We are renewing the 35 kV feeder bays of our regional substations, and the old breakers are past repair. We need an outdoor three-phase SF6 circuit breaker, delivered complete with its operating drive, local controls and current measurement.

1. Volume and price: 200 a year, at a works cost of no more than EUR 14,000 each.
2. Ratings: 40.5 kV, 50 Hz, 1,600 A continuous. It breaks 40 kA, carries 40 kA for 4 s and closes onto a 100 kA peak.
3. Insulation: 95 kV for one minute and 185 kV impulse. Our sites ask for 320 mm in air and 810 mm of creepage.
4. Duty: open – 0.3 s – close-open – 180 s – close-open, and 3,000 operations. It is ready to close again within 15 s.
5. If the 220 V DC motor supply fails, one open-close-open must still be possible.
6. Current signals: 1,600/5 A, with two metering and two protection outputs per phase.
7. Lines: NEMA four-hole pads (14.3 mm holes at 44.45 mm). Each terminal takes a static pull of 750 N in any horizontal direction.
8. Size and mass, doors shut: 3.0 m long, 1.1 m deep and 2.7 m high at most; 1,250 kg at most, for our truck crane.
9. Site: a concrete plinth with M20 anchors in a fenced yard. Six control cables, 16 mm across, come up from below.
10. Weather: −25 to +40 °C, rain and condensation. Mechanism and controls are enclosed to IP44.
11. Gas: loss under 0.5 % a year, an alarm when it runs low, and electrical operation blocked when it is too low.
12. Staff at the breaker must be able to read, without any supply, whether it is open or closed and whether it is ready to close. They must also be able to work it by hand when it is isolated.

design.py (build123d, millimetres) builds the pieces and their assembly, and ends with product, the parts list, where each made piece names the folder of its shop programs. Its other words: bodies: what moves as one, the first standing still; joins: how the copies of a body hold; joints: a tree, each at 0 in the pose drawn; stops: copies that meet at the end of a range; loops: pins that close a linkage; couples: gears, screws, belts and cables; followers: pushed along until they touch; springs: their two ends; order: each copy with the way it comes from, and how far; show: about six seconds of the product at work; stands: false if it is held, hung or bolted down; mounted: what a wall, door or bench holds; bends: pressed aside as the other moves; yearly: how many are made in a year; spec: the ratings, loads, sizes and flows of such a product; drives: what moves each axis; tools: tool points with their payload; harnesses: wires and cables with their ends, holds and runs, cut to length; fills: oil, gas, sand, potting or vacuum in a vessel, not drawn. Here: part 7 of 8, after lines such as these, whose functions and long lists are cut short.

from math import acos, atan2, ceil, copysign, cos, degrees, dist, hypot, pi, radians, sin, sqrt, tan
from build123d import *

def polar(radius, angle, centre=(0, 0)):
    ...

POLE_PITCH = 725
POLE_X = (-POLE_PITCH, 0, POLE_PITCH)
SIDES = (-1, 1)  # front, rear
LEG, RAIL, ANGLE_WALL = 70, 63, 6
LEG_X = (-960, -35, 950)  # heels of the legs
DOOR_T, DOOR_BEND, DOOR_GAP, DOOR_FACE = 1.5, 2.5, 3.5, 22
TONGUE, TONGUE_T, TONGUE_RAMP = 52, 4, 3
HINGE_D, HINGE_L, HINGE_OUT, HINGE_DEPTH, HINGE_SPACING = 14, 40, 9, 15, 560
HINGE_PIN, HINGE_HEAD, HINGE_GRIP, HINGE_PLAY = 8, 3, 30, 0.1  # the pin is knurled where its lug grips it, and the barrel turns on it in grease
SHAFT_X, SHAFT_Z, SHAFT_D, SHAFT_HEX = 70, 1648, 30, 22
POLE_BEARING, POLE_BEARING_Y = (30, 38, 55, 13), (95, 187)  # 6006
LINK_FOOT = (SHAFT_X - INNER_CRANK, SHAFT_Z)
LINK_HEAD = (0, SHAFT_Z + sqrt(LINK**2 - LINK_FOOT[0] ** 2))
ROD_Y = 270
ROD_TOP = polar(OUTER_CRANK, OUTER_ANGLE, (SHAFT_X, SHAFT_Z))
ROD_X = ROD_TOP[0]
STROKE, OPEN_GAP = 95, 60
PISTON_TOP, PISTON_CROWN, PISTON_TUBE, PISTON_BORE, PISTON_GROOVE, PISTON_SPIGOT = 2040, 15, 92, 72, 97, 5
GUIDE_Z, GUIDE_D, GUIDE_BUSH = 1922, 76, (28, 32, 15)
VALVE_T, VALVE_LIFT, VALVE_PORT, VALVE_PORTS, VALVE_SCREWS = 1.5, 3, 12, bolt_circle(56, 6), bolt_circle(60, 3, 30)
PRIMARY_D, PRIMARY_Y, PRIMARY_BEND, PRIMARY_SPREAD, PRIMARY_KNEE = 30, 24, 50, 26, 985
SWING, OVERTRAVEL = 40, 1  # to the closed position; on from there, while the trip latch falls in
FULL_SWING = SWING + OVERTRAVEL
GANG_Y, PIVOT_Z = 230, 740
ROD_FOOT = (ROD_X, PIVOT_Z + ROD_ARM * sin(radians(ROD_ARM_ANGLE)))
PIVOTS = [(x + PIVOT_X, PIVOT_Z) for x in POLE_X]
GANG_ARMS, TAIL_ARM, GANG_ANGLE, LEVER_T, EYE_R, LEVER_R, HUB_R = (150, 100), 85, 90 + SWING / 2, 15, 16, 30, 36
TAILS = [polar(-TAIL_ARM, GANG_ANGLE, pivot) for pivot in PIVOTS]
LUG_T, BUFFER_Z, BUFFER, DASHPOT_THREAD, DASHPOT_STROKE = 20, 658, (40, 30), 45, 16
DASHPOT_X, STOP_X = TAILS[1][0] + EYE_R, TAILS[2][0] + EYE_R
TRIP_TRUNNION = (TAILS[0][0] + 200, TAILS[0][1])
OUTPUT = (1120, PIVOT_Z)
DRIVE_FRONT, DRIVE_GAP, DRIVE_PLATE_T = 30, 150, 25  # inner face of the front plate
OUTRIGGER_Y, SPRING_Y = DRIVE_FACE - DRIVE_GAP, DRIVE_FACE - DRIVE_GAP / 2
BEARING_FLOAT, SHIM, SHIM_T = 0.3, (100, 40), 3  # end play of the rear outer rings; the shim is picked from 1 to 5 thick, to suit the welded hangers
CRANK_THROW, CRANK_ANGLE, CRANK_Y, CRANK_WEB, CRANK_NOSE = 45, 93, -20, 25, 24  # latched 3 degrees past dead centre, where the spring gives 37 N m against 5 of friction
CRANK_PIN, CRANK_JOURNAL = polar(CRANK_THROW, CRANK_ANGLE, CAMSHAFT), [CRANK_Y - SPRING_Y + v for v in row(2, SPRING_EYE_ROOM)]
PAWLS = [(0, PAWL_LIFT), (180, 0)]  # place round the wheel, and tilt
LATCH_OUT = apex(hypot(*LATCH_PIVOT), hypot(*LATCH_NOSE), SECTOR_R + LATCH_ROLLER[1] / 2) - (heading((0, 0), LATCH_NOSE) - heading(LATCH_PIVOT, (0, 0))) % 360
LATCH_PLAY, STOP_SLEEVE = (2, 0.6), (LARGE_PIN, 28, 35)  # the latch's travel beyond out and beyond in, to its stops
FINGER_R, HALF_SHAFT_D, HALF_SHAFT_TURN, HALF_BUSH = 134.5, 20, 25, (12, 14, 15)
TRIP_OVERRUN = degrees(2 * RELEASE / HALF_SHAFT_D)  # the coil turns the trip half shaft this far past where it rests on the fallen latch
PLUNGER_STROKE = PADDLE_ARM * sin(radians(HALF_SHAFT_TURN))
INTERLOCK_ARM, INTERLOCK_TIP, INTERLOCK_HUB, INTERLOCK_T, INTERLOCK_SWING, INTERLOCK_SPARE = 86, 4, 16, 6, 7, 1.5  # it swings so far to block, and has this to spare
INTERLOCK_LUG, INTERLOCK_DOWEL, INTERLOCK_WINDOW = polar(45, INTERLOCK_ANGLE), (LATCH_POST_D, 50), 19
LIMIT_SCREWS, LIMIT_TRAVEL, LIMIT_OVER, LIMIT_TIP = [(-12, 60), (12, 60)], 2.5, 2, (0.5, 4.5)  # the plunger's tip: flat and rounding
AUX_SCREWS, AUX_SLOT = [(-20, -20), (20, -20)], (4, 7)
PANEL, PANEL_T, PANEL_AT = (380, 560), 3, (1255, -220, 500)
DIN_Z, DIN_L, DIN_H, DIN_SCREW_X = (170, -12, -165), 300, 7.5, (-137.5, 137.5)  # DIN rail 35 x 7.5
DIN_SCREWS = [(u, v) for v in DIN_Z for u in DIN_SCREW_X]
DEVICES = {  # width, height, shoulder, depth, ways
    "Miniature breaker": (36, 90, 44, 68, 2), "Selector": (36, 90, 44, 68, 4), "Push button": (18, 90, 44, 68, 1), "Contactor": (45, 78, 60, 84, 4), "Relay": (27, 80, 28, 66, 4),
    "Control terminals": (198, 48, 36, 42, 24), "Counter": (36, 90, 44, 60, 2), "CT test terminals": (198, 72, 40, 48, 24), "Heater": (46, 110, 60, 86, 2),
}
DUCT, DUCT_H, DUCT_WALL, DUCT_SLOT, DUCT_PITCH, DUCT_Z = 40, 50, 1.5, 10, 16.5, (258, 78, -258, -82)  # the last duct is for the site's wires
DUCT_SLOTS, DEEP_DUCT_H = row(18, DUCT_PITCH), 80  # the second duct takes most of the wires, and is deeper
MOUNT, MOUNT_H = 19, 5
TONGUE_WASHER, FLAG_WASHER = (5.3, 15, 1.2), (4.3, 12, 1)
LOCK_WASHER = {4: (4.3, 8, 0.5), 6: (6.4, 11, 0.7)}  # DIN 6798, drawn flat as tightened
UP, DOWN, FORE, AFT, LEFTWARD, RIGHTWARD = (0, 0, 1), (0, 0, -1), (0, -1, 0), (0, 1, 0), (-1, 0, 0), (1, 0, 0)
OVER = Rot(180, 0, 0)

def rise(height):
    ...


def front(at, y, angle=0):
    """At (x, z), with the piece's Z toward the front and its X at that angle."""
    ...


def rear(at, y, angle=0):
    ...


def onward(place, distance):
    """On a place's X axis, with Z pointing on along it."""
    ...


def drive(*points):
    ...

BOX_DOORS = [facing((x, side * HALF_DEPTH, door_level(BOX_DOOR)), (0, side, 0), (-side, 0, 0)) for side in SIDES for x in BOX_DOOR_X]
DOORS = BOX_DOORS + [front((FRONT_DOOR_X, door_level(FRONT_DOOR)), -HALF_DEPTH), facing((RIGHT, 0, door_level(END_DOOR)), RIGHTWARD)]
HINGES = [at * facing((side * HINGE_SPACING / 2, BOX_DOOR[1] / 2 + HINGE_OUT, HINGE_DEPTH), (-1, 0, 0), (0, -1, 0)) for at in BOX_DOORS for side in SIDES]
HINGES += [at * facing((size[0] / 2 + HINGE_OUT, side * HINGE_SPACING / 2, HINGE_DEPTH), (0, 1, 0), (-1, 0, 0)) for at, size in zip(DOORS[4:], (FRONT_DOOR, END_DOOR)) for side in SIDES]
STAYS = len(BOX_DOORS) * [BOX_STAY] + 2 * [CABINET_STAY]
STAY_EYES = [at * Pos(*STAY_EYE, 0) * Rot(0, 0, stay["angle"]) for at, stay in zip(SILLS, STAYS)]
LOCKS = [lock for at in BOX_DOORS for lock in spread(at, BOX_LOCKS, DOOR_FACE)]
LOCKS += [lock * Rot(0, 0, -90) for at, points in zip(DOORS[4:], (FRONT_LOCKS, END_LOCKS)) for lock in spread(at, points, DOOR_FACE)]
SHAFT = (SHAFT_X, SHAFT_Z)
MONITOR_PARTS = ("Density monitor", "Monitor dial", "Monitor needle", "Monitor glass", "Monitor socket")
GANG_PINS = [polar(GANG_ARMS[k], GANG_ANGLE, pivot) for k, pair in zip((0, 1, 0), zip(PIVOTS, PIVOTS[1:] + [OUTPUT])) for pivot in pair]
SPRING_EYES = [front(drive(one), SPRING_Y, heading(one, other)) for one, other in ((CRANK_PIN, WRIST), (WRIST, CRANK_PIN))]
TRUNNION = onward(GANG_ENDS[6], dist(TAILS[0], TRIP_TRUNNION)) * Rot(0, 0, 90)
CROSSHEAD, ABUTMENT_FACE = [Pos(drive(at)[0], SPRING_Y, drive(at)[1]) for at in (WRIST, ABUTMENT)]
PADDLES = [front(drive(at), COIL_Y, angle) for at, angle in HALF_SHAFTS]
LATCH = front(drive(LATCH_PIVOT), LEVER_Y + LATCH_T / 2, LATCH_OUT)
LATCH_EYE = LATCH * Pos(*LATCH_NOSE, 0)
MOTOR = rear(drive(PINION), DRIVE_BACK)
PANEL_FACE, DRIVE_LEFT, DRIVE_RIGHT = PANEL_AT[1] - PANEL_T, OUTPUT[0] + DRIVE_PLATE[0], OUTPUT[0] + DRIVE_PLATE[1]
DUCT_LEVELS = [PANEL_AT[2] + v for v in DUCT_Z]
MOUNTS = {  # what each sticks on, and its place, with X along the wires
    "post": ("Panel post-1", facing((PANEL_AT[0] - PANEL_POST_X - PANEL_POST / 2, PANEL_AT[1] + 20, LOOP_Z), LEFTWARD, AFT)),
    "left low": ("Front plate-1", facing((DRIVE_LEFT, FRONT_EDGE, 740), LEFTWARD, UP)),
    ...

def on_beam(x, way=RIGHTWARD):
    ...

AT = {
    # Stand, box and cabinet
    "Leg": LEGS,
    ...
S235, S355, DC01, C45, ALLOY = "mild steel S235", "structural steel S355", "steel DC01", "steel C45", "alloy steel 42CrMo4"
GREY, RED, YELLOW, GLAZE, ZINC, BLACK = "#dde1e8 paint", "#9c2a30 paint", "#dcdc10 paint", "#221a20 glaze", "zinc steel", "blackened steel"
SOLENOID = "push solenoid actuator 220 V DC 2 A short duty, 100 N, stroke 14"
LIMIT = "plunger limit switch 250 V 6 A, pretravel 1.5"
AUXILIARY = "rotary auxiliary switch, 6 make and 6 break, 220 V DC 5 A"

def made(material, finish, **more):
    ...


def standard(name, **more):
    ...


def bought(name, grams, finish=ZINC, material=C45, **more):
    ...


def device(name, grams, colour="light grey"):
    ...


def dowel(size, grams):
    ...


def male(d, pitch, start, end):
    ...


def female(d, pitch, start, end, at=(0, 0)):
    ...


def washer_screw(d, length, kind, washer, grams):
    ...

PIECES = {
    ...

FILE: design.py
    "Interlock stop": dowel(INTERLOCK_DOWEL, 44),
    "Coil": bought(SOLENOID, 750, "black paint"),
    "Plunger": bought(SOLENOID, 120, "steel"),
    "Coil screw": standard("ISO4762 M5x12"),
    "Trip plate": made("aluminium 5052-H32", YELLOW),
    "Return spring": made("spring steel", ZINC),
    "Reset spring": made("spring steel", ZINC),
    "Latch spring": made("spring steel", ZINC),
    "Hook pin": bought("grooved neck pin DIN 1469 5x16", 2.3),
    "Spring post": bought("grooved neck pin DIN 1469 5x30", 4.5),
    "Latch hook pin": bought("grooved neck pin DIN 1469 12x25", 21),
    "Latch spring post": bought("grooved neck pin DIN 1469 12x35", 30),
    "Limit switch": bought(LIMIT, 130, "black plastic", "PA6-GF30"),
    "Limit plunger": bought(LIMIT, 15, "steel"),
    "Limit screw": standard("ISO4762 M5x55"),
    "Auxiliary switch": bought(AUXILIARY, 420, "black plastic", "bakelite", threads=[female(5, 0.8, 0, 13, (u, -v)) for u, v in AUX_SCREWS]),
    "Auxiliary spindle": bought(AUXILIARY, 100, "steel", threads=[female(4, 0.7, -21, -8)]),
    "Auxiliary screw": standard("ISO4762 M5x20"),
    "Position flag": made("aluminium 5052-H32", RED),
    "Flag screw": washer_screw(4, 10, "wide", FLAG_WASHER, 2.5),
    "Position dial": made(DC01, "white paint"),
    "Dial screw": standard("ISO4762 M6x10"),
    # Controls
    "Panel post": made(S235, GREY),
    "Panel": made("galvanised steel DX51D", ZINC),
    "Panel screw": standard("ISO4762 M6x10"),
    "Earth bar": made("copper ETP", "tin"),
    "Earth bar screw": washer_screw(6, 12, "serrated lock", LOCK_WASHER[6], 5.5),
    "Earth lock washer": bought("serrated lock washer DIN 6798 A 4.3", 0.14, material="spring steel"),
    "Earth screw": standard("ISO4762 M4x8"),
    "DIN rail": bought("DIN rail 35 x 7.5, slotted, 300 long", 100),
    "Rail screw": standard("ISO4762 M5x8"),
    "Miniature breaker": device("miniature circuit breaker 2 pole C6, 250 V", 240, "white"),
    "Selector": device("local-remote selector switch for DIN rail, 4 poles, 250 V 16 A", 150),
    "Push button": device("push button switch for DIN rail, 1 make, 250 V 16 A", 70),
    "Contactor": device("motor contactor 9 A, coil 220 V DC 4 W", 480, "dark grey"),
    "Relay": device("auxiliary relay with base, coil 220 V DC 2 W, 2 changeover 10 A", 110, "#3868b0"),
    "Control terminals": device("terminal strip, 24 ways 6 mm2, 800 V 41 A, with end clamps", 380),
    "Counter": device("operations counter 220 V DC 2 W", 90, "white"),
    "CT test terminals": device("shorting terminal strip, 24 ways 6 mm2, 500 V 41 A, with end clamps", 650),
    "Star bridge": bought("plug-in bridge for terminals, 12 prongs at every second way, 41 A", 19, "tin", "copper"),
    "Heater pad": made(S235, GREY),
    "Heater rail": bought("DIN rail 35 x 7.5, slotted, 100 long", 33),
    "Heater": device("touch-safe PTC cabinet heater 220 V 100 W with thermostat and thermal fuse", 300, "black"),
    "Duct": bought("self-adhesive slotted wiring duct 40 x 50 with lid, 300 long", 105, "grey plastic", "PVC"),
    "Deep duct": bought("self-adhesive slotted wiring duct 40 x 80 with lid, 300 long", 150, "grey plastic", "PVC"),
    "Tie mount": bought("self-adhesive cable tie mount 19 x 19", 0.8, "white plastic", "PA6"),
    "Cable rail": made(S235, GREY),
    "Cable gland": bought("cable gland M25x1.5, IP68", 60, "nickel", "brass C360", threads=[male(25, 1.5, 0, -9)]),
    "Gland plug": bought("sealing plug 16 for a cable gland", 4.8, "red plastic", "PA6"),
    "Breather": bought("breather plug M25x1.5, IP55", 60, "nickel", "brass C360", threads=[male(25, 1.5, 0, -9)]),
    "Gland nut": bought("gland lock nut M25x1.5", 10, "nickel", "brass C360", threads=[female(25, 1.5, 0, 4)]),
}


# ---------------------------------------------------------------- The product: bodies, joins and joints
def copies(name, *numbers):
    """Those copies of a piece, or all of them."""
    return [f"{name}-{n}" for n in numbers or range(1, len(AT[name]) + 1)]


def every(*names):
    return [copy for name in names for copy in copies(name)]


def nth(n, *names):
    return [f"{name}-{n}" for name in names]


def of_pole(p, name, *numbers):
    """The copies of a piece in pole p, or those of them counted within the pole."""
    count = len(AT[name]) // len(POLE_X)
    return copies(name, *[(p - 1) * count + n for n in numbers or range(1, count + 1)])


def wound_cores(p):
    """The cores of a pole with their windings, from the front."""
    return [of_pole(p, f"{kind} core", n) + of_pole(p, f"{kind} winding", n) for kind, n in (("CT", 1), ("Protection", 1), ("Protection", 2), ("CT", 2))]


def place_of(copy):
    name, _, n = copy.rpartition("-")
    return AT[name][int(n) - 1]


def point(place):
    return tuple(place.position)


def axis(place):
    return tuple(Plane(place).z_dir)


def joined(how, one, others):
    return [[one, other, how] for other in others]


def paired(how, ones, others):
    return [[one, other, how] for one, other in zip(ones, others)]


def hinge(name, on, place, span=None, **more):
    """A hinge about a place's Z that moves the body of its own name."""
    return {"name": name, "type": "hinge", "on": on, "moves": name, "at": point(place), "axis": axis(place), **({"range": span} if span else {}), **more}


def slide(name, on, place, span=None, **more):
    return hinge(name, on, place, span, type="slide", **more)


def loop(one, other, at, y):
    return {"between": [one, other], "at": (at[0], y, at[1]), "axis": AFT}


def spring(copy, one, other, size):
    return {"copy": copy, "from": [one, point(place_of(copy))], "to": [other, point(place_of(copy) * rise(size["fitted"]))]}


PHASES = (1, 2, 3)
DOOR_NAMES = ("front left door", "front right door", "rear left door", "rear right door", "cabinet door", "end door")
DOOR_LEAVES, GASKETS = every("Box door", "Front door", "End door"), every("Box gasket", "Front gasket", "End gasket")
HINGE_PINS, HINGE_BARRELS, HINGE_LUGS = copies("Hinge pin"), copies("Hinge barrel"), copies("Hinge lug")
HINGE_SEATS = 4 * ["Front top rail-1"] + 4 * ["Rear top rail-1"] + 2 * ["Cabinet post-1"] + 2 * ["Cabinet post-2"]
DOOR_RIBS, DOOR_STAYS, SLIDERS = every("Box door rib", "Door rib"), every("Box door stay", "Door stay"), copies("Stay screw")[len(DOORS):]
UPRIGHTS, DUCTS = every("Leg", "Cabinet post"), ["Duct-1", "Deep duct-1", "Duct-2", "Duct-3"]
LATCH_RANGE, INTERLOCK_RANGE = [-LATCH_PLAY[0], LATCH_OUT + LATCH_PLAY[1]], [-INTERLOCK_SPARE, INTERLOCK_SWING]

BODIES = {
    "frame": [],
    "output shaft": every("Output shaft", "Roller lever", "Fork sleeve", "Roller cheek", "Roller pin", "Roller clip", "Output lever", "Auxiliary spindle", "Position flag", "Flag screw")
    + nth(1, "Sleeve", "End washer", "End bolt") + copies("Drive bearing inner", 1, 2),
    "roller": every("Roller", "Roller bush"),
    "charging wheel": every("Charging wheel", "Pawl pin") + copies("Spring post", 3, 4) + copies("Return spring", 2, 3),
    "camshaft": every("Camshaft", "Cam", "Cam sleeve", "Closing finger", "Flywheel", "Ratchet", "Wheel bush", "Spring crank", "Charge flag", "Backstop hub", "Backstop key", "Backstop spacer")
    + nth(1, "Keeper washer", "Keeper bolt", "Crank bearing inner") + nth(2, "End washer", "End bolt") + nth(3, "End washer", "End bolt", "Drive bearing inner"),
    "pawl 1": ["Pawl-1", "Hook pin-3"],
    "pawl 2": ["Pawl-2", "Hook pin-4"],
    "pinion": every("Pinion", "Key", "Motor shaft") + nth(2, "Keeper washer", "Keeper bolt"),
    "trip latch": every("Trip latch", "Latch pin", "Latch washer", "Latch clip", "Latch hook pin"),
    "latch roller": ["Latch roller-1"],  # only its outer ring turns, on needles
    "trip half shaft": nth(1, "Half shaft", "Paddle", "Paddle pin", "Hook pin"),
    "closing half shaft": nth(2, "Half shaft", "Paddle", "Paddle pin", "Hook pin"),
    "interlock": ["Interlock lever-1", "Hook pin-5"],
    "trip plunger": ["Plunger-1"],
    "closing plunger": ["Plunger-2"],
    "limit plunger": ["Limit plunger-1"],
    "trip trunnion": every("Trunnion", "Rod bush"),
    "trip rod": nth(1, "Spring rod", "Spring seat") + copies("Seat nut", 1, 2) + nth(7, "Gang clevis", "Gang locknut", "Gang pin", "Gang clip"),
    "crosshead": every("Crosshead", "Wrist pin", "Wrist washer", "Wrist clip", "Seat stem", "Large spring seat") + ["Gang locknut-10"] + copies("Seat nut", 3, 4),
    "closing rod": every("Connecting rod", "Spring eye", "Eye bearing") + copies("Gang locknut", 8, 9),
    "dashpot": ["Dashpot plunger-1"],
}
JOINTS = [
    hinge("output shaft", "frame", rear(OUTPUT, DRIVE_FRONT), [0, FULL_SWING]),
    hinge("roller", "output shaft", AT["Roller"][0]),
    hinge("charging wheel", "frame", AT["Charging wheel"][0], after={"closing plunger": PLUNGER_STROKE, "output shaft": FULL_SWING, "camshaft": 180}),
    # The camshaft runs in the plates and the wheel on the camshaft; this joint counts how far it runs ahead of the pawls
    hinge("camshaft", "charging wheel", AT["Charging wheel"][0], after={"closing plunger": PLUNGER_STROKE, "charging wheel": 0, "output shaft": FULL_SWING}),
    *[hinge(f"pawl {k + 1}", "charging wheel", AT["Pawl"][k], [-17 - tilt, 1 - tilt]) for k, (_, tilt) in enumerate(PAWLS)],
    hinge("pinion", "frame", MOTOR),
    hinge("trip latch", "frame", LATCH * OVER, LATCH_RANGE),
    hinge("latch roller", "trip latch", LATCH_EYE),
    hinge("trip half shaft", "frame", PADDLES[0], [TRIP_OVERRUN - HALF_SHAFT_TURN, TRIP_OVERRUN]),
    hinge("closing half shaft", "frame", PADDLES[1], [0, HALF_SHAFT_TURN]),
    hinge("interlock", "frame", AT["Interlock lever"][0], INTERLOCK_RANGE),
    *[slide(name, "frame", onward(at, 0) * OVER, [0, PLUNGER_STROKE]) for name, at in zip(("trip plunger", "closing plunger"), AT["Plunger"])],
    slide("limit plunger", "frame", AT["Limit plunger"][0], [-LIMIT_TRAVEL, LIMIT_OVER]),
    hinge("trip trunnion", "frame", rear(TRIP_TRUNNION, GANG_Y), [-3, 3]),
    slide("trip rod", "trip trunnion", TRUNNION, [-60, 0]),
    slide("crosshead", "frame", CROSSHEAD * OVER, [-1, 2 * CRANK_THROW]),
    hinge("closing rod", "crosshead", SPRING_EYES[1], [-8, 8]),
    slide("dashpot", "frame", on_beam(DASHPOT_X, LEFTWARD), [0, DASHPOT_STROKE]),
]
LOOPS = [loop("trip rod", "bell crank 1", TAILS[0], GANG_Y), loop("closing rod", "camshaft", drive(CRANK_PIN), SPRING_Y)]
for p, x, rod in zip(PHASES, POLE_X, every("Gang rod", "Drive link")):
    BODIES |= {
        f"bell crank {p}": nth(p, "Lever hub", "Gang lever", "Rod lever") + of_pole(p, "Hub bush"),
        f"gang rod {p}": [rod] + [copy for n in (2 * p - 1, 2 * p) for copy in nth(n, "Gang clevis", "Gang locknut", "Gang pin", "Gang clip")],
        f"insulating rod {p}": nth(p, "Rod core", "Rod sheath", "Upper fitting", "Lower fitting", "Rain cap")
        + [copy for name in ("Rod clevis", "Rod locknut", "Rod pin", "Rod clip") for copy in of_pole(p, name)],
        f"pole shaft {p}": nth(p, "Pole shaft", "Inner crank", "Outer crank") + of_pole(p, "Pole bearing inner") + of_pole(p, "Crank washer") + of_pole(p, "Crank bolt"),
        f"links {p}": of_pole(p, "Link") + of_pole(p, "Link pin") + of_pole(p, "Link clip"),
        f"contact {p}": nth(p, "Moving rod", "Puffer cylinder", "Cylinder head", "Tulip", "Nozzle", "Nozzle ring"),
        f"refill valve {p}": [f"Valve plate-{p}"],
    }
    JOINTS += [
        hinge(f"bell crank {p}", "frame", rear(PIVOTS[p - 1], GANG_Y), [0, FULL_SWING]),
        hinge(f"gang rod {p}", f"bell crank {p}", front(GANG_PINS[2 * p - 2], GANG_Y), [0, FULL_SWING]),
        hinge(f"insulating rod {p}", f"bell crank {p}", Pos(x, 0, 0) * front(ROD_FOOT, ROD_Y), [0, FULL_SWING + 2]),
        hinge(f"pole shaft {p}", "frame", Pos(x, 0, 0) * rear(SHAFT, POLE_BEARING_Y[0]), [0, FULL_SWING + 2]),
        hinge(f"links {p}", f"pole shaft {p}", Pos(x, 0, 0) * front(LINK_FOOT, 0), [0, FULL_SWING + 15]),
        slide(f"contact {p}", "frame", Pos(x, 0, GUIDE_Z), [0, STROKE + 2.6 * OVERTRAVEL]),
        slide(f"refill valve {p}", "frame", Pos(x, 0, PISTON_TOP), [0, VALVE_LIFT], holds_by="load"),
    ]
    LOOPS += [
        loop(f"gang rod {p}", f"bell crank {p + 1}" if p < 3 else "output shaft", GANG_PINS[2 * p - 1], GANG_Y),
        loop(f"insulating rod {p}", f"pole shaft {p}", (x + ROD_X, ROD_TOP[1]), ROD_Y),
        loop(f"links {p}", f"contact {p}", (x, LINK_HEAD[1]), 0),
    ]
for k, name in enumerate(DOOR_NAMES):
    pair = (2 * k + 1, 2 * k + 2)
    BODIES[name] = [DOOR_LEAVES[k], GASKETS[k], *HINGE_BARRELS[2 * k:2 * k + 2], *copies("Lock body", *pair), *copies("Lock nut", *pair)]
    # A door swings freely: its tongues hold it shut, and its stay ends the swing
    JOINTS.append(hinge(name, "frame", HINGES[2 * k], [0, STAYS[k]["swing"]], after={f"handle {n}": 90 for n in pair}, holds_by="hand"))
    for n in pair:
        BODIES[f"handle {n}"] = nth(n, "Handle", "Tongue", "Tongue screw")
        JOINTS.append(hinge(f"handle {n}", name, LOCKS[n - 1] * OVER, [0, 90], holds_by=nth(n, "Lock body", "Handle")))
BODIES["cabinet door"] += every("Rating plate", "Rivet", "Window pane")
STOPS = [{"joint": "output shaft", "at": at, "between": ["Gang lever-3", stop]} for at, stop in ((0, "Stop bolt-1"), (FULL_SWING, "Buffer-1"))]
STOPS += [{"joint": "trip latch", "at": at, "between": ["Trip latch-1", stop]} for at, stop in zip(LATCH_RANGE, copies("Latch stop sleeve"))]
STOPS += [{"joint": "interlock", "at": at, "between": every("Interlock lever", "Interlock stop")} for at in INTERLOCK_RANGE]
for n, (name, stay, eye, rib, strip, slider) in enumerate(zip(DOOR_NAMES, STAYS, STAY_EYES, DOOR_RIBS, DOOR_STAYS, SLIDERS), 1):
    BODIES[name] += [rib, f"Stay screw-{n}"]
    BODIES[f"stay {n}"] = [strip]
    JOINTS.append(hinge(f"stay {n}", name, eye * OVER, [0, stay["turn"]]))
    # At the end of its slot a box door's stay also drops 1.8 degrees into its notch, which props the lifted door
    LOOPS.append({"between": [f"stay {n}", "frame"], "type": "slot", "at": point(place_of(slider)), "axis": axis(eye), "along": tuple(Plane(eye).x_dir)})
    STOPS.append({"joint": name, "at": stay["swing"], "between": [strip, slider]})

# Every thread that turns or takes the shock of switching, and has no lock nut or lock washer, is set in threadlocker: the tulips, nozzle and
# finger rings and valve screws in the poles, the bolts on the shafts' ends, the screws of the drive, and those of the stays and tongues
JOINS = [
    # The frame is MAG welded; its sheets are stitch welded
    *[[rail, UPRIGHTS[2 * bay + k % 2 + end], "weld"] for bay, name in enumerate(("Left rail", "Right rail", "Cabinet rail")) for k, rail in enumerate(copies(name)) for end in (0, 2)],
    *[[rail, UPRIGHTS[2 * pair + side], "weld"] for rail, pair in zip(copies("Cross rail"), (0, 1, 2, 0, 1, 2, 2, 3)) for side in (0, 1)],
    *paired("weld", copies("Foot plate"), UPRIGHTS),
    *joined("weld", "Front top rail-1", UPRIGHTS[0::2] + every("End rail", "Bearer", "Drive hanger", "Roof")),
    *joined("weld", "Rear top rail-1", UPRIGHTS[1::2] + every("End rail", "Bearer", "Drive hanger", "Roof")),
    *joined("weld", "Roof-1", every("End rail", "Bearer", "Drive hanger", "Rod tube")),
    *joined("weld", "Left floor-1", copies("Left rail", 3, 4) + ["Cross rail-4"]),
    *joined("weld", "Right floor-1", copies("Right rail", 3, 4) + ["Cross rail-5"]),
    *joined("weld", "Cabinet floor-1", every("Cabinet rail", "Panel post") + copies("Cross rail", 7, 8)),
    *joined("weld", "Cabinet wall-1", copies("Leg", 5, 6) + copies("Cross rail", 6, 7)),
    *joined("weld", "Cabinet back-1", ["Leg-6", "Cabinet post-2", "Cabinet rail-2", "Heater pad-1"]),
    *joined("weld", "End cover-1", copies("Leg", 1, 2)),
    *paired("weld", copies("Panel post"), copies("Drive hanger")),
    *paired("weld", copies("Earth boss"), copies("Leg", 2, 6)),
    *joined("weld", "Beam-1", copies("Cross rail", 4, 5, 6) + every("Beam sleeve", "Crank cheek", "Dashpot lug", "Stop lug")),
    *[[lug, cheek, "weld"] for lug, p in zip(every("Dashpot lug", "Stop lug"), (2, 3, 3)) for cheek in of_pole(p, "Crank cheek")],
    *joined("weld", "Cable rail-1", copies("Cross rail", 4, 5, 6)),
    *[[plug, floor, "snap"] for k, floor in enumerate(every("Left floor", "Right floor", "Cabinet floor")) for plug in copies("Drain plug")[4 * k:4 * k + 4]],
    *paired("glue", copies("Rod wiper"), copies("Rod tube")),
    # Doors: the lugs are welded to the bare frame before its roof, the barrels to the bare doors, both in a jig; the pins go in after painting
    *paired("weld", HINGE_LUGS, HINGE_SEATS),
    *paired("press", HINGE_PINS, HINGE_LUGS),
    *[[barrel, DOOR_LEAVES[k // 2], "weld"] for k, barrel in enumerate(HINGE_BARRELS)],
    *paired("weld", DOOR_RIBS, DOOR_LEAVES),
    *paired("weld", copies("Stay lug"), copies("Leg", 3, 5, 2, 4) + ["Cabinet rail-1", "Cross rail-8"]),
    *paired("glue", GASKETS, DOOR_LEAVES),
    ["Window pane-1", "Front door-1", "glue"],
    # Gas pipes: each nut presses a cutting ring into its pipe
    *paired("crimp", copies("Pole pipe"), copies("Pole valve")),
    *paired("crimp", copies("Pole pipe"), every("Pipe elbow", "Pipe tee")),
    *paired("crimp", every("Header pipe", "Monitor pipe"), every("Pipe elbow", "Pipe tee")),
    *paired("crimp", every("Header pipe", "Monitor pipe"), every("Pipe tee", "Union")),
    *paired("clamp", copies("Pipe clip"), every("Header pipe", "Monitor pipe")),
    # Spring drive and controls
    *paired("press", every("Journal bush", "Rod bush"), every("Spring cheek", "Trunnion")),
    ["Guide tube-1", "Spring abutment-1", "weld"],
    *joined("press", "Front plate-1", copies("Half shaft bush", 1, 2) + ["Spring post-5", "Latch spring post-1"] + every("Web dowel", "Interlock stop")),
    *joined("press", "Rear plate-1", copies("Half shaft bush", 3, 4) + copies("Spring post", 1, 2) + every("Pawl lifter", "Backstop pin")),
    *joined("press", "Output shaft-1", copies("Drive bearing inner", 1, 2)),
    *joined("press", "Camshaft-1", ["Crank bearing inner-1", "Drive bearing inner-3"]),
    *paired("press", copies("Eye bearing"), copies("Spring eye")),
    # Switching shakes these hard: besides their nuts they get threadlocker, the trip spring's seat also under its nuts
    ["Dashpot-1", "Dashpot lug-1", "glue"],
    *joined("glue", "Connecting rod-1", copies("Spring eye")),
    *joined("glue", "Spring rod-1", copies("Seat nut", 1, 2)),
    *joined("glue", "Spring seat-1", copies("Seat nut", 1, 2)),
    *paired("press", copies("Paddle pin"), copies("Half shaft")),
    *paired("press", every("Hook pin", "Latch hook pin"), every("Paddle", "Pawl", "Interlock lever", "Trip latch")),
    *joined("press", "Charging wheel-1", copies("Pawl pin") + copies("Spring post", 3, 4)),
    ["Roller bush-1", "Roller-1", "press"],
    *joined("snap", "DIN rail-1", every("Miniature breaker", "Selector", "Push button", "Contactor", "Relay")),
    *joined("snap", "DIN rail-2", every("Control terminals", "Counter")),
    *paired("press", copies("Gland plug"), copies("Cable gland")),  # the gland's cap nut squeezes its seal round the plug
    *joined("glue", "Panel-1", DUCTS),
    *paired("glue", copies("Tie mount"), [seat for seat, _ in MOUNTS.values()]),
    ["Trip plate-1", "Rear plate-1", "glue"],
    ["Star bridge-1", "CT test terminals-1", "press"],
    *paired("snap", ["DIN rail-3", "Heater rail-1"], every("CT test terminals", "Heater")),
]
for p in PHASES:
    JOINS += [
        *joined("glue", f"Foot cement-{p}", nth(p, "Foot flange", "Column porcelain")),
        *joined("glue", f"Head cement-{p}", nth(p, "Head flange", "Column porcelain")),
        *joined("glue", f"Chamber porcelain-{p}", of_pole(p, "Chamber cement")),
        *paired("glue", of_pole(p, "Chamber cement"), of_pole(p, "Chamber flange")),
        *joined("overmould", f"CT body-{p}", nth(p, "Primary", "Return leg", "Primary sleeve", "Gas insert", "CT terminals", "CT screen")),
        *joined("glue", f"Insulating flange {'ABC'[p - 1]}-1", of_pole(p, "Waist cap")),
        *joined("solder", f"Primary sleeve-{p}", nth(p, "Primary", "Return leg")),
        *[[winding, other, "glue"] for core, winding in wound_cores(p) for other in (core, f"CT screen-{p}")],  # taped, and bonded by the casting resin
        *joined("crimp", f"Rod core-{p}", nth(p, "Upper fitting", "Lower fitting")),
        *joined("overmould", f"Rod sheath-{p}", nth(p, "Rod core", "Upper fitting")),
        [f"Rain cap-{p}", f"Rod core-{p}", "glue"],
        [f"Rod guide-{p}", f"Piston-{p}", "press"],
        *paired("braze", nth(p, "Cylinder head", "Arcing tip"), nth(p, "Puffer cylinder", "Arcing pin")),  # silver brazed under vacuum, then age hardened
        *paired("press", of_pole(p, "Guide bush"), nth(p, "Rod guide", "Piston")),
        *joined("press", f"Pole shaft-{p}", of_pole(p, "Pole bearing inner")),
        *joined("weld", f"Lever hub-{p}", nth(p, "Gang lever", "Rod lever")),
        *joined("press", f"Lever hub-{p}", of_pole(p, "Hub bush")),
        *joined("glue", f"Moving rod-{p}", nth(p, "Tulip", "Cylinder head")),  # threadlocker, on the whole length of the rod's stud
        *joined("glue", f"Contact support-{p}", nth(p, "Finger ring", "Arcing pin")),  # threadlocker
    ]


# ---------------------------------------------------------------- The product: order of assembly
def put(names, way=None, travel=60):
    names = [names] if isinstance(names, str) else names
    return {"put": names, **({"from": way, "travel": travel} if way else {})}


def led(names, *path):
    return put(names) | {"path": list(path)}


def formed(names, how):
    return put(names) | {"in_place": how}


def fit(names, travel=60, sense=1):
    """Copies that come along their own Z."""
    names = put(names)["put"]
    return put(names, [sense * v for v in axis(place_of(names[0]))], travel)


def group(name, steps, *path):
    return [{"group": name, "steps": steps}, led(f"@{name}", *path)]


def bolted(name, travel, pick=copies):
    return [fit(pick(f"{name} washer"), 10), fit(pick(f"{name} bolt"), travel)]


def nutted(name, travel, pick=copies):
    return [fit(pick(f"{name} nut washer"), travel), fit(pick(f"{name} nut"), travel)]


def brought(*names, path, pick=copies):
    return [led(pick(name), *path) for name in names]


def sideways(p, travel, name):
    """Fasteners of a flange, which come in from the side between it and the next shed."""
    steps = []
    for copy in of_pole(p, name):
        x, y, _ = point(place_of(copy))
        steps.append(led(copy, [travel * v for v in axis(place_of(copy))], (x - POLE_X[p - 1], y, 0)))
    return steps


def only(*numbers):
    return lambda name: copies(name, *numbers)


def pinned(name, n, travel, *further):
    pin, washer = f"{name} pin-{n}", [fit(f"{name} washer-{n}", 15, -1)] if f"{name} washer" in AT else []
    return [led(pin, [travel * v for v in axis(place_of(pin))], *further), *washer, put(f"{name} clip-{n}", tuple(-Plane(place_of(f"{name} clip-{n}")).x_dir), 22)]


def mounts_on(*seats):
    return [fit(mount, 20) for mount, (seat, _) in zip(copies("Tie mount"), MOUNTS.values()) if seat in seats]


def frame_steps():
    return [
        put("Leg-1"), put(copies("Cross rail", 1, 4), AFT), put("Leg-2", AFT), put(copies("Left rail"), RIGHTWARD),
        put(copies("Leg", 3, 4), RIGHTWARD), put(copies("Cross rail", 2, 5), RIGHTWARD, 100), put(copies("Right rail"), RIGHTWARD),
        put(copies("Leg", 5, 6), RIGHTWARD), put(copies("Cross rail", 3, 7), RIGHTWARD, 100), put(copies("Cabinet rail"), RIGHTWARD),
        put(copies("Cabinet post"), RIGHTWARD), put("Cross rail-8", RIGHTWARD, 100), put(copies("Foot plate"), UP, 1000),
        put("Cabinet floor-1", UP, 850), put("Cross rail-6", UP, 500), put("Cabinet wall-1", LEFTWARD), put(copies("Stay lug", 5, 6), UP),
        put(every("Left floor", "Right floor"), UP, 500), put(copies("Panel post"), UP), put("Cable rail-1", UP, 500),
        *group("beam", [put("Beam-1"), fit(copies("Beam sleeve"), 170), put(copies("Crank cheek"), UP), put(every("Dashpot lug", "Stop lug"), UP, 100)], (0, 0, 450)),
        put(copies("End rail"), UP), put("Rear top rail-1", UP), put(every("Bearer", "Drive hanger"), FORE, 100), put("Front top rail-1", UP, 100),
        fit("End cover-1"), *group("cabinet back", [put("Cabinet back-1"), fit("Heater pad-1")], (0, 60, 0)), fit(copies("Earth boss")),
        *[put(f"Stay lug-{k + 1}", axis(at)) for k, at in enumerate(BOX_DOORS)], *[put(HINGE_LUGS[2 * k:2 * k + 2], axis(at)) for k, at in enumerate(DOORS)],
        put("Roof-1", UP, 100), put(copies("Rod tube"), UP),  # the last welds: the frame is now painted
        put(copies("Eye bolt"), UP), *brought("Eye nut washer", "Eye nut", path=[(0, 0, -100), (0, -800, 0)]), *bolted("Earth", 30), put(copies("Drain plug"), DOWN, 20),
    ]


def bell_crank_steps(p):
    crank_steps = [put(f"Lever hub-{p}"), put(f"Gang lever-{p}", FORE, 100), put(f"Rod lever-{p}", AFT), *[fit(bush) for bush in of_pole(p, "Hub bush")]]
    return [*group(f"bell crank {p}", crank_steps, (0, 0, 45), (250 if p == 1 else -250, 0, 0), (0, 300, 0)), fit(f"Axle-{p}", 200), *nutted("Axle", 30, only(p))]


def spring_steps(n, coil, seat):
    """A main spring is pressed to its length on the bench; a split distance tube on its rod holds it so until it is pinned in."""
    return [fit(f"Seat nut-{2 * n - 1}", 80), fit(coil, 450), fit(seat, 80), fit(f"Seat nut-{2 * n}")]


def trip_spring_steps():
    return [put("Spring rod-1"), fit("Gang locknut-7", 60, -1), put("Gang clevis-7", LEFTWARD), *group("trunnion", [put("Trunnion-1"), fit("Rod bush-1")], (450, 0, 0)),
            *spring_steps(1, "Trip spring-1", "Spring seat-1")]

def closing_spring_steps():
    rod = [put("Connecting rod-1")]
    for locknut, eye, bearing in zip(copies("Gang locknut", 8, 9), copies("Spring eye"), copies("Eye bearing")):
        rod += [fit(locknut, 60, -1), put(eye, axis(place_of(locknut) * OVER)), fit(bearing, 30)]
    rod += [put("Crosshead-1", DOWN), *pinned("Wrist", 1, 70), fit("Seat stem-1"), fit("Gang locknut-10", 160)]
    return [put("Spring abutment-1"), fit("Guide tube-1"), *group("crosshead", rod, (0, 0, -620)), *spring_steps(2, "Closing spring-1", "Large spring seat-1")]


def gang_rod_steps(p):
    ends = (2 * p - 1, 2 * p)
    steps = [put(every("Gang rod", "Drive link")[p - 1])]
    steps += [put(f"{name}-{n}", way) for n, way in zip(ends, (LEFTWARD, RIGHTWARD)) for name in ("Gang locknut", "Gang clevis")]
    lift = polar(90 if p == 2 else 40, GANG_ANGLE)
    way_out = [(0, 20, 0), (-400, 0, 0), (0, 200, 0)] if p == 3 else [(0, -250, 0), (100 * SIDES[p - 1], 0, 0), (0, -450, 0)]
    return [*group(f"gang rod {p}", steps, (lift[0], 0, lift[1]), *way_out), *[step for n in ends for step in pinned("Gang", n, 60 if n == len(GANG_PINS) else 45)]]


def linkage_steps():
    return [
        put(every("Dashpot", "Dashpot plunger"), RIGHTWARD), fit("Dashpot nut-1", 80), led("Stop bolt-1", (-60, 0, 0), (0, 0, 150), (0, 300, 0)), fit("Stop nut-1"), fit("Buffer-1", 30),
        *[step for p in PHASES for step in bell_crank_steps(p)],
        *group("trip spring", trip_spring_steps(), (45, 0, 0), (0, 0, 75), (0, -250, 0), (-105, 0, 0), (0, -450, 0)),
        *[step for n, travel in ((1, -60), (2, 100)) for step in group(f"spring cheek {n}", [put(f"Spring cheek-{n}"), fit(f"Journal bush-{n}")], (0, travel, 0))],
        *bolted("Cheek", 220), *nutted("Cheek", 30), *pinned("Gang", 7, 45, (85, 0, 0), (0, 200, 0)),
        *gang_rod_steps(2), *gang_rod_steps(1),
    ]


def drive_steps():
    def bearings(kind, *numbers):
        return [fit(nth(n, f"{kind} bearing inner", f"{kind} bearing outer"), 30, -1) for n in numbers]

    output = [put("Output shaft-1"), *[put(copy, FORE, 110) for copy in nth(1, "Roller cheek", "Fork sleeve", "Roller lever", "Sleeve")],
              *group("roller", [put("Roller-1"), fit("Roller bush-1")], (60, 0, 0)), *pinned("Roller", 1, 60)]
    wheel = [put("Charging wheel-1"), fit(copies("Spring post", 3, 4)), fit(copies("Pawl")), fit(copies("Pawl pin")), fit(copies("Hook pin", 3, 4)),
             formed(copies("Return spring", 2, 3), "opened"), put("Wheel bush-1", AFT)]  # the springs are stretched and hooked over their pins
    latch = [put("Trip latch-1"), put("Latch roller-1", LEFTWARD), *pinned("Latch", 1, 40), fit("Latch hook pin-1")]
    camshaft = [put("Camshaft-1"), *[put(copy, AFT, 150) for copy in every("Cam", "Cam sleeve", "Closing finger", "Flywheel", "Ratchet")]]
    front_plate = [put("Front plate-1"), *bearings("Drive", 1), *bearings("Crank", 1), put(copies("Half shaft bush", 1, 2) + ["Spring post-5", "Latch spring post-1"], AFT),
                   fit(every("Latch stop sleeve", "Interlock stop")),
                   *pinned("Latch stop", 1, 80), *pinned("Latch stop", 2, 80), fit(copies("Web dowel")), fit(copies("Outrigger web")), *bolted("Pillar", 60, only(9, 10, 11, 12)),
                   fit("Drive guard-1"), fit(copies("Drive guard screw"), 110)]
    interlock = [put("Interlock lever-1"), fit("Hook pin-5"), fit("Interlock pin-1"), put("Interlock spacer-1", FORE)]
    steps = [put("Rear plate-1"), *bearings("Drive", 2, 3), put(copies("Half shaft bush", 3, 4) + copies("Spring post", 1, 2), FORE),
             fit("Backstop pin-1"), fit(every("Pillar", "Tie bar")), *bolted("Pillar", 60, only(1, 2, 3, 4))]
    for n in (1, 2):
        half_shaft = [put(f"Half shaft-{n}"), put(f"Paddle-{n}", AFT), fit(f"Paddle pin-{n}"), fit(f"Hook pin-{n}")]
        steps += [*group(f"half shaft {n}", half_shaft, (0, -250, 0)), fit(nth(n, "Coil", "Plunger"), 250)]
    steps += [
        fit(copies("Coil screw"), 20), *group("wheel", wheel, (0, -200, 0)), fit("Pawl lifter-1", 200),
        led("Gear guard-1", (0, -25, 0), (200, 0, 0)), led(copies("Guard screw"), (0, -45, 0), (200, 0, 0)), *group("camshaft", camshaft, (0, -280, 0)),
        put("Latch axle-1", FORE, 220), {"group": "trip latch", "steps": latch},
        put("@trip latch", FORE, 120) | {"turn": {"at": point(LATCH), "axis": AFT, "angle": ceil(LATCH_OUT) + 3}},
        *group("output shaft", output, (0, -60, 0), (-250, 0, 0)),
        put("Latch spacer-1", FORE), *group("interlock", interlock, (-10, 0, 1), (0, -150, 0)),
        *group("front plate", front_plate, (0, -200, 0)), *bolted("Pillar", 60, only(5, 6, 7, 8)), put("Interlock clip-1", RIGHTWARD, 22),
        formed(copies("Return spring", 1, 4) + every("Reset spring", "Latch spring"), "opened"),  # stretched and hooked over their pins
        fit("Spring crank-1"), put("Output lever-1", AFT), *bolted("End", 30, only(1)), *bolted("End", 30, only(3)),
        put(every("Limit switch", "Limit plunger"), UP, 120), fit(copies("Limit screw")),
        *group("closing spring", closing_spring_steps(), (0, -200, 0)), *bolted("Abutment", 60),
        *[fit(copy, 30) for copy in nth(1, "Keeper washer", "Charge flag", "Keeper bolt")],
        put(every("Auxiliary switch", "Auxiliary spindle"), FORE), fit("Outrigger-1"), *bolted("Outrigger", 40), fit(copies("Auxiliary screw")),
        *group("motor", [put("Pinion-1"), put("Key-1", RIGHTWARD), fit(every("Motor", "Motor shaft"), 100), *bolted("Keeper", 30, only(2))], (0, 100, 0)), *bolted("Motor", 80),
        fit("Backstop spacer-1", 100), led("Backstop key-1", (10, 0, 0), (0, 100, 0)), fit(every("Backstop", "Backstop hub"), 100), *bolted("End", 30, only(2)),
        *mounts_on("Front plate-1", "Rear plate-1"), fit("Trip plate-1", 20),
    ]
    hangers = [step for side, pair in zip(SIDES, ((1, 2), (3, 4)))
               for step in brought("Hanger washer", "Hanger bolt", path=[(36 * side, 0, 0), (0, 0, -50), (200 * side, 0, 0)], pick=only(*pair))]
    return [*group("drive", steps, (-SHIM_T / 2, 0, 0), (0, 0, -56), (600, 0, 0)), led("Hanger shim-1", (0, 0, -60), (-15, 0, 0), (0, -600, 0)), *hangers, *gang_rod_steps(3)]


def pole_steps(p):
    def mine(name, *numbers):
        return of_pole(p, name, *numbers)

    phase, cores = "ABC"[p - 1], []
    for core, winding in wound_cores(p):
        cores += [{"group": f"wound {core}", "steps": [put(core), formed(winding, "wound")]}, put(f"@wound {core}") | {"along": f"Primary-{p}"}]
    transformer = [
        put(mine("Primary")), *cores, formed(mine("CT screen"), "wound"), fit(mine("Primary sleeve"), 30), led(mine("Return leg"), (0, *polar(28, 90 + PRIMARY_SPREAD)), (60, 0, 0)),
        put(mine("Gas insert"), LEFTWARD), put(mine("CT terminals"), FORE), formed(mine("CT body"), "poured"),
        put(mine("Column O-ring", 1), UP, 650), put(mine("Pole plate"), UP, 650), fit(mine("CT bolt"), 40), fit(mine("Pole valve"), 20), put(mine("Deck O-ring"), DOWN, 420),
    ]
    column = [put(mine("Column porcelain")), put(mine("Foot flange"), DOWN, 80), formed(mine("Foot cement"), "poured"),
              put(mine("Head flange"), UP, 80), formed(mine("Head cement"), "poured")]
    rod = [put(mine("Rod core")), put(mine("Upper fitting"), UP), formed(mine("Rod sheath"), "poured"),  # the sheath is injected round the core
           put(mine("Rain cap"), DOWN, 170), put(mine("Rod wiper"), DOWN), put(mine("Lower fitting"), DOWN),
           *[put(mine(name, n), way) for n, way in ((1, DOWN), (2, UP)) for name in ("Rod locknut", "Rod clevis")]]
    shaft = [put(mine("Pole shaft")), *[put(mine("Pole bearing inner", n) + mine("Pole bearing outer", n), way, 130) for n, way in ((1, FORE), (2, AFT))]]
    housing = [
        put(f"Insulating flange {phase}-1"), fit(mine("Waist bolt"), 120), formed(mine("Waist cap"), "poured"),
        put(mine("Column O-ring", 5), UP), put(mine("Housing"), UP), fit(mine("Housing screw"), 120),
        *group(f"shaft {p}", shaft, (0, 300, 0)), *[put(mine(name), AFT, 100) for name in ("Seal O-ring", "Seal housing", "Seal spring", "Shaft packing", "Seal gland")],
        formed(mine("Stem band", 3, 4), "opened"), fit(mine("Bursting disc")), put(mine("Outer crank"), AFT), *bolted("Crank", 22, only(2 * p)),
    ]
    moving = [
        put(mine("Moving rod")), *group(f"cylinder {p}", [put(mine("Puffer cylinder")), put(mine("Cylinder head"), UP)], (0, 0, 200)),
        put(mine("Tulip"), UP), put(mine("Nozzle"), UP), put(mine("Nozzle ring"), UP, 120),
    ]
    piston = [
        put(mine("Piston")), *group(f"guide {p}", [put(mine("Rod guide")), put(mine("Guide bush", 1), UP)], (0, 0, -60)), put(mine("Guide bush", 2), UP),
        formed(mine("Contact band"), "opened"), formed(mine("Piston ring"), "opened"), put(mine("Valve plate"), UP), fit(mine("Valve screw")),
        *group(f"moving contact {p}", moving, (0, 0, 300)),
        fit(mine("Link", 1)), fit(mine("Link", 2)), *pinned("Link", 2 * p, 40),
    ]
    chamber = [put(mine("Chamber porcelain")), put(mine("Chamber flange", 1), DOWN, 80), formed(mine("Chamber cement", 1), "poured"),
               put(mine("Chamber flange", 2), UP, 80), formed(mine("Chamber cement", 2), "poured")]
    fixed = [put(mine("Contact support")), *group(f"arcing pin {p}", [put(mine("Arcing pin")), put(mine("Arcing tip"), DOWN)], (0, 0, -140)),
             fit(mine("Arcing pin nut"), 100), put(mine("Finger ring"), DOWN, 90)]
    cap = [put(mine("Cap")), put(mine("Top terminal"), UP), fit(mine("Terminal screw")), put(mine("Adsorbent") + mine("Canister post"), DOWN), put(mine("Canister"), DOWN), fit(mine("Canister screw")),
           *group(f"fixed contact {p}", fixed, (0, 0, -80)), fit(mine("Support screw"), 220), put(mine("Chamber O-ring", 2), DOWN, 220)]
    return [
        *group(f"transformer {p}", transformer, (0, 0, 1800)), *bolted("Deck", 70, mine),
        *brought("Deck nut washer", "Deck nut", path=[(0, 0, -75), (0, -700, 0)], pick=mine),
        put(mine("Column O-ring", 2), UP, 620), *group(f"column {p}", column, (0, 0, 620)), *sideways(p, 38, "Foot bolt"),
        put(mine("Column O-ring", 3), UP, 120), *group(f"terminal disc {p}", [put(mine("Terminal disc")), formed(mine("Stem band", 1, 2), "opened")], (0, 0, 120)),
        put(mine("Column O-ring", 4), UP, 90),
        *group(f"insulating rod {p}", rod, (0, 0, 350)), *pinned("Rod", 2 * p - 1, 35),
        *group(f"housing {p}", housing, (0, 0, 160)), *sideways(p, 18, "Waist nut"), *pinned("Rod", 2 * p, 35),
        led(mine("Inner crank"), (0, -25, 0), (-8.5, 0, 64), (0, -150, 0)),
        *brought("Crank washer", "Crank bolt", path=[(0, -22, 0), (-50, 0, 64), (0, -150, 0)], pick=only(2 * p - 1)),
        *group(f"piston {p}", piston, (0, 0, 110), (-LINK_FOOT[0], 0, LINK_HEAD[1] - SHAFT_Z), (0, 0, 50)), fit(mine("Piston screw"), 300),
        *pinned("Link", 2 * p - 1, 32, (40, 0, 60), (0, -150, 0)),
        put(mine("Chamber O-ring", 1), UP, 300), *group(f"chamber {p}", chamber, (0, 0, 300)),
        *sideways(p, 60, "Chamber bolt"), *sideways(p, 20, "Chamber nut"),
        *group(f"cap {p}", cap, (0, 0, 220)), *sideways(p, 42, "Cap bolt"),
        put(mine("Cover O-ring"), FORE), put(f"Round cover {phase}-1", FORE), fit(mine("Cover bolt"), 40),
    ]


def gas_steps():
    header = [put("Pipe elbow-1")] + [put(copy, RIGHTWARD, POLE_PITCH) for copy in (*nth(1, "Header pipe", "Pipe clip", "Pipe tee"), *nth(2, "Header pipe", "Pipe clip", "Pipe tee"), "Monitor pipe-1", "Pipe clip-3")]
    return [led(copies("Pipe bracket"), (10, 0, 0), (0, 0, -70), (0, -300, 0)), led(copies("Bracket screw"), (30, 0, 0), (0, 0, -150), (0, -300, 0)),
            led(copies("Pole pipe"), (0, 0, -30), (0, -450, 0)), *group("header", header, (0, -25, 0), (2400, 0, 0)), fit(copies("Clip screw"), 200),
            *group("gas block", [put("Gas block-1"), *[fit(copy) for copy in every("Union", "Fill valve", "Test valve")]], (20, 0, 0), (0, -200, 0)),
            fit(copies("Gas block screw")), fit(every(*MONITOR_PARTS), 150)]


def control_steps():
    panel = [put("Panel-1"), fit(copies("DIN rail")), fit(copies("Rail screw")[:len(DIN_SCREWS)]), *[fit(copies(name)) for name in list(DEVICES)[:-2]],
             fit("CT test terminals-1"), fit("Star bridge-1"), fit(DUCTS), *mounts_on("Panel-1")]
    over_sill, past_post = ((0, -105, 0), (0, 0, 60), (0, -120, 0)), ((0, -90, 0), (400, 0, 0))
    return [led(every("Cable gland", "Breather"), (0, 0, 100), (500, 0, 0)), fit(copies("Gland nut"), 20), led(copies("Gland plug"), (0, 0, 100), (500, 0, 0)),
            *[led(names, *past_post) for names in ("Heater rail-1", copies("Rail screw")[len(DIN_SCREWS):], "Heater-1", copies("Tie mount")[-2:])],
            led("Position flag-1", (0, -5, 0), (0, 0, 70), (0, 55, 0), (-205, 0, 0), (0, -400, 0)), fit("Flag screw-1", 300),
            *group("panel", panel, (0, -200, 10)), fit(copies("Panel screw"), 200), led("Position dial-1", (25, 0, 0), (0, -250, 0)), fit(copies("Dial screw"), 250),
            *group("earth bar", [put("Earth bar-1"), fit(copies("Earth lock washer")), fit(copies("Earth screw"))], *over_sill), led(copies("Earth bar screw"), *over_sill),
            *mounts_on("Panel post-1")]


def door_on_bench(k):
    """The barrels and the rib are welded on, the door is painted, and takes its locks."""
    pair, out = (2 * k + 1, 2 * k + 2), Vector(axis(DOORS[k]))
    return [put(DOOR_LEAVES[k]), put(copies("Hinge barrel", *pair), tuple(out)), put(DOOR_RIBS[k], tuple(-out)),
            *[fit(nth(n, "Lock body", "Handle")) for n in pair], fit(copies("Lock nut", *pair))]


def under_eave(k):
    out = Vector(axis(DOORS[k]))
    return [tuple(out * 17), (0, 0, -25), tuple(out * 150)]


def hinge_pins(k):
    """Each is pressed home with a screw clamp."""
    return [led(pin, [(HINGE_L + HINGE_GRIP) * v for v in axis(place_of(pin))], *under_eave(k)) for pin in HINGE_PINS[2 * k:2 * k + 2]]


def box_door_steps(k):
    """The door is hung on its pins; the fitter then lifts it to put on its tongues and to screw its stay to the lug"""
    x, y, _ = point(DOORS[k])
    gap = LEG_X[2] + LEG + 25
    way = [(x, y - 35, 780), (x, -500, 780)] if y > 0 else [(x, y + 90, 640), (gap, y + 90, 640), (gap, -500, 640)]

    def from_inside(copy, travel):
        stops = [Vector(at) for at in (point(place_of(copy)), point(place_of(copy) * rise(travel)), *way)]
        return led(copy, *[tuple(end - start) for start, end in zip(stops, stops[1:])])

    steps = [*door_on_bench(k), fit(DOOR_STAYS[k], 20), fit(f"Stay screw-{k + 1}", 20)]
    return [*group(DOOR_NAMES[k], steps, *under_eave(k)), *hinge_pins(k), from_inside(SLIDERS[k], 20),
            *[from_inside(f"{name}-{n}", travel) for n in (2 * k + 1, 2 * k + 2) for name, travel in (("Tongue", -20), ("Tongue screw", 20))]]


def cabinet_door(k):
    """Its tongues are hooked behind the frame, and its other edge is swung onto the lugs."""
    pair, lock = (2 * k + 1, 2 * k + 2), Plane(LOCKS[2 * k])
    steps = [*door_on_bench(k), fit(copies("Tongue", *pair), 20, -1), fit(copies("Tongue screw", *pair))]
    if DOOR_LEAVES[k] == "Front door-1":
        steps += [fit("Rating plate-1"), fit(copies("Rivet")), fit("Window pane-1")]
    built, hung = group(DOOR_NAMES[k], steps, tuple(lock.y_dir * 21), tuple(lock.z_dir * 200))
    jamb = lock.from_local_coords((0, 20 - TONGUE, -DOOR_FACE - ANGLE_WALL))
    return [built, hung | {"turn": {"at": tuple(jamb), "axis": tuple(lock.x_dir), "angle": 2.5}}, *hinge_pins(k)]


def cabinet_door_steps():
    """Each stay lies ready on its lug, and is screwed to its door once that is hung; the fitter does this with the door open"""
    ready = [led(copy, (0, 0, 20), [150 * v for v in axis(DOORS[k])]) for k in (4, 5) for copy in (DOOR_STAYS[k], SLIDERS[k])]
    return [*ready, *cabinet_door(4), led("Stay screw-5", (0, 0, 30), (0, 35, 0), (50, 70, 0), (150, 0, 0)),
            *cabinet_door(5), fit("Stay screw-6", 30)]


# ---------------------------------------------------------------- The product: wiring
# The site's cables rise from the glands behind the panel, and come round its right edge into the duct between the two terminal strips.
# On the lower row of the control terminals (X):
#   X1, X2  station battery, 220 V DC, 2.1 A, control     X3, X4  station battery, 220 V DC, 2.4 A, motor
#   X5, X6  station service, 220 V AC, 0.5 A, heater      X9 to X12 remote commands    X13 to X20 signals    X21 protection trip
# Loads, all in the harness "Control":
#   motor, 2.4 A           breaker Q2 and contactor KM, which the limit switch drops when the spring is charged;
#                          inside the motor, the switch of its crank socket lies in the same lead
#   closing coil, 2 A      breaker Q1, selector S, gas lockout K2, anti-pump K1, KM at rest, auxiliary break contact
#   trip coil, 2 A         breaker Q1, selector S, gas lockout K2, auxiliary make contact; the counter lies across it
#   heater, 100 W          breaker Q3 and its own thermostat
#   density monitor        lockout contact to K2, alarm contact to X13, X14
# At "remote" the selector passes X10 and X11; at "local" it feeds the buttons B1 (close) and B2 (open), and signals that on X15, X16.
# The protection trips in either position. The closing coil's knob is for an isolated breaker only; the trip coil's knob also opens
# a live one that has lost its battery, but never below 0.40 MPa.
# The twelve 5 A secondaries run in the harness "Transformers" to the shorting terminals, where the star bridge joins their S2 ends, earthed once.
# The earth bar takes that wire, the transformers' cores and screens, the earths of motor and monitor, and the earth cores and screens of the
# site's cables; its posts are welded to the frame.
WIRE_Y, DUCT_ENDS = PANEL_FACE - DUCT / 2, (PANEL_AT[0] - DIN_L / 2, PANEL_AT[0] + DIN_L / 2)
POWER, SIGNAL, SECONDARY = "1.5 mm2", "1 mm2", "2.5 mm2"


def terminals(copy, side, first=1, count=None):
    """Neighbouring wire entries in the upper (1) or lower (-1) face of a device on a rail."""
    width, height, _, _, ways = DEVICES[copy.rpartition("-")[0]]
    count, pitch = count or ways, width / ways
    at = place_of(copy) * Pos((first - 1 + count / 2) * pitch - width / 2, side * height / 2, DUCT / 2 - DIN_H)
    return {"on": copy, "by": "ferrule", "at": point(at), "out": (0, 0, side),
            "pins": {str(first + k): point(at * Pos((k - (count - 1) / 2) * pitch, 0, 0)) for k in range(count)}}


def leads(copy, at, out):
    return {"on": copy, "by": "ferrule", "at": point(place_of(copy) * Pos(*at)), "out": out}


def earth_lug(n, out):
    return {"on": f"Earth screw-{n}", "by": "ring M4", "at": point(place_of(f"Earth lock washer-{n}")), "out": out, "row": FORE}


class Harness:
    def __init__(self, name, ends, wires):
        self.ends, self.holds, self.runs = ends, {}, []
        self.words = {"name": name, "after": "Tie mount-1", "ends": ends, "holds": self.holds, "runs": self.runs, "wires": wires}

    def at(self, stop):
        return (self.ends | self.holds)[stop]["at"] if isinstance(stop, str) else stop

    def hold(self, name, at, along, tie=None):
        self.holds[name] = {"at": at, "along": along, **({"tie": tie} if tie else {})}
        return name

    def tie(self, name, bundle):
        place = MOUNTS[name][1]
        return self.hold(name, point(place * rise(MOUNT_H + bundle / 2)), tuple(Plane(place).x_dir), f"Tie mount-{list(MOUNTS).index(name) + 1}")

    def run(self, *stops, **more):
        """Wires bent by hand along ends, holds and points; each free length is the way between, less its rounded corners."""
        named = [k for k, stop in enumerate(stops) if isinstance(stop, str)]
        via = [stops[0]]
        for first, last in zip(named, named[1:]):
            way = [self.at(stop) for stop in stops[first:last + 1]]
            lugs = sum({"ferrule": 5, "ring M4": 11}.get(self.ends.get(stops[k], {}).get("by"), 0) for k in (first, last))
            legs = [Vector(end) - Vector(start) for start, end in zip(way, way[1:])]
            turns = sum((one.get_angle(other) / 90) ** 3 for one, other in zip(legs, legs[1:]))
            via += [ceil(sum(leg.length for leg in legs) - lugs - 4 * turns), *stops[first + 1:last + 1]]
        self.runs.append({"via": via, "dressed": True, **more})

    def duct(self, n, names, *exits):
        """The trunk in a duct, from its left end, with a branch through the nearest slot to each end named; it returns the stops at its exits."""
        def slot(x):
            return x if x in DUCT_ENDS else min((PANEL_AT[0] + u for u in DUCT_SLOTS), key=lambda at: abs(at - x))

        level = DUCT_LEVELS[n - 1]
        branches = [slot(self.at(name)[0]) for name in names]
        places = sorted({*branches, *map(slot, exits)})
        stops = {x: self.hold(f"duct {n} at {x:.0f}", (x, WIRE_Y, level), RIGHTWARD) for x in places if x < places[-1] or x in DUCT_ENDS}
        self.run(*stops.values(), **{"in": DUCTS[n - 1]})
        for name, x in zip(names, branches):
            start = [stops[x]] if x in stops else [stops[max(stops)], (x, WIRE_Y, level)]
            self.run(*start, (x, WIRE_Y, level - self.ends[name]["out"][2] * (DUCT / 2 + 3)), name)
        return [stops[slot(x)] for x in exits]


def chain(net, size, amps, *pins):
    return [[net, one, other, size, amps] for one, other in zip(pins, pins[1:])]
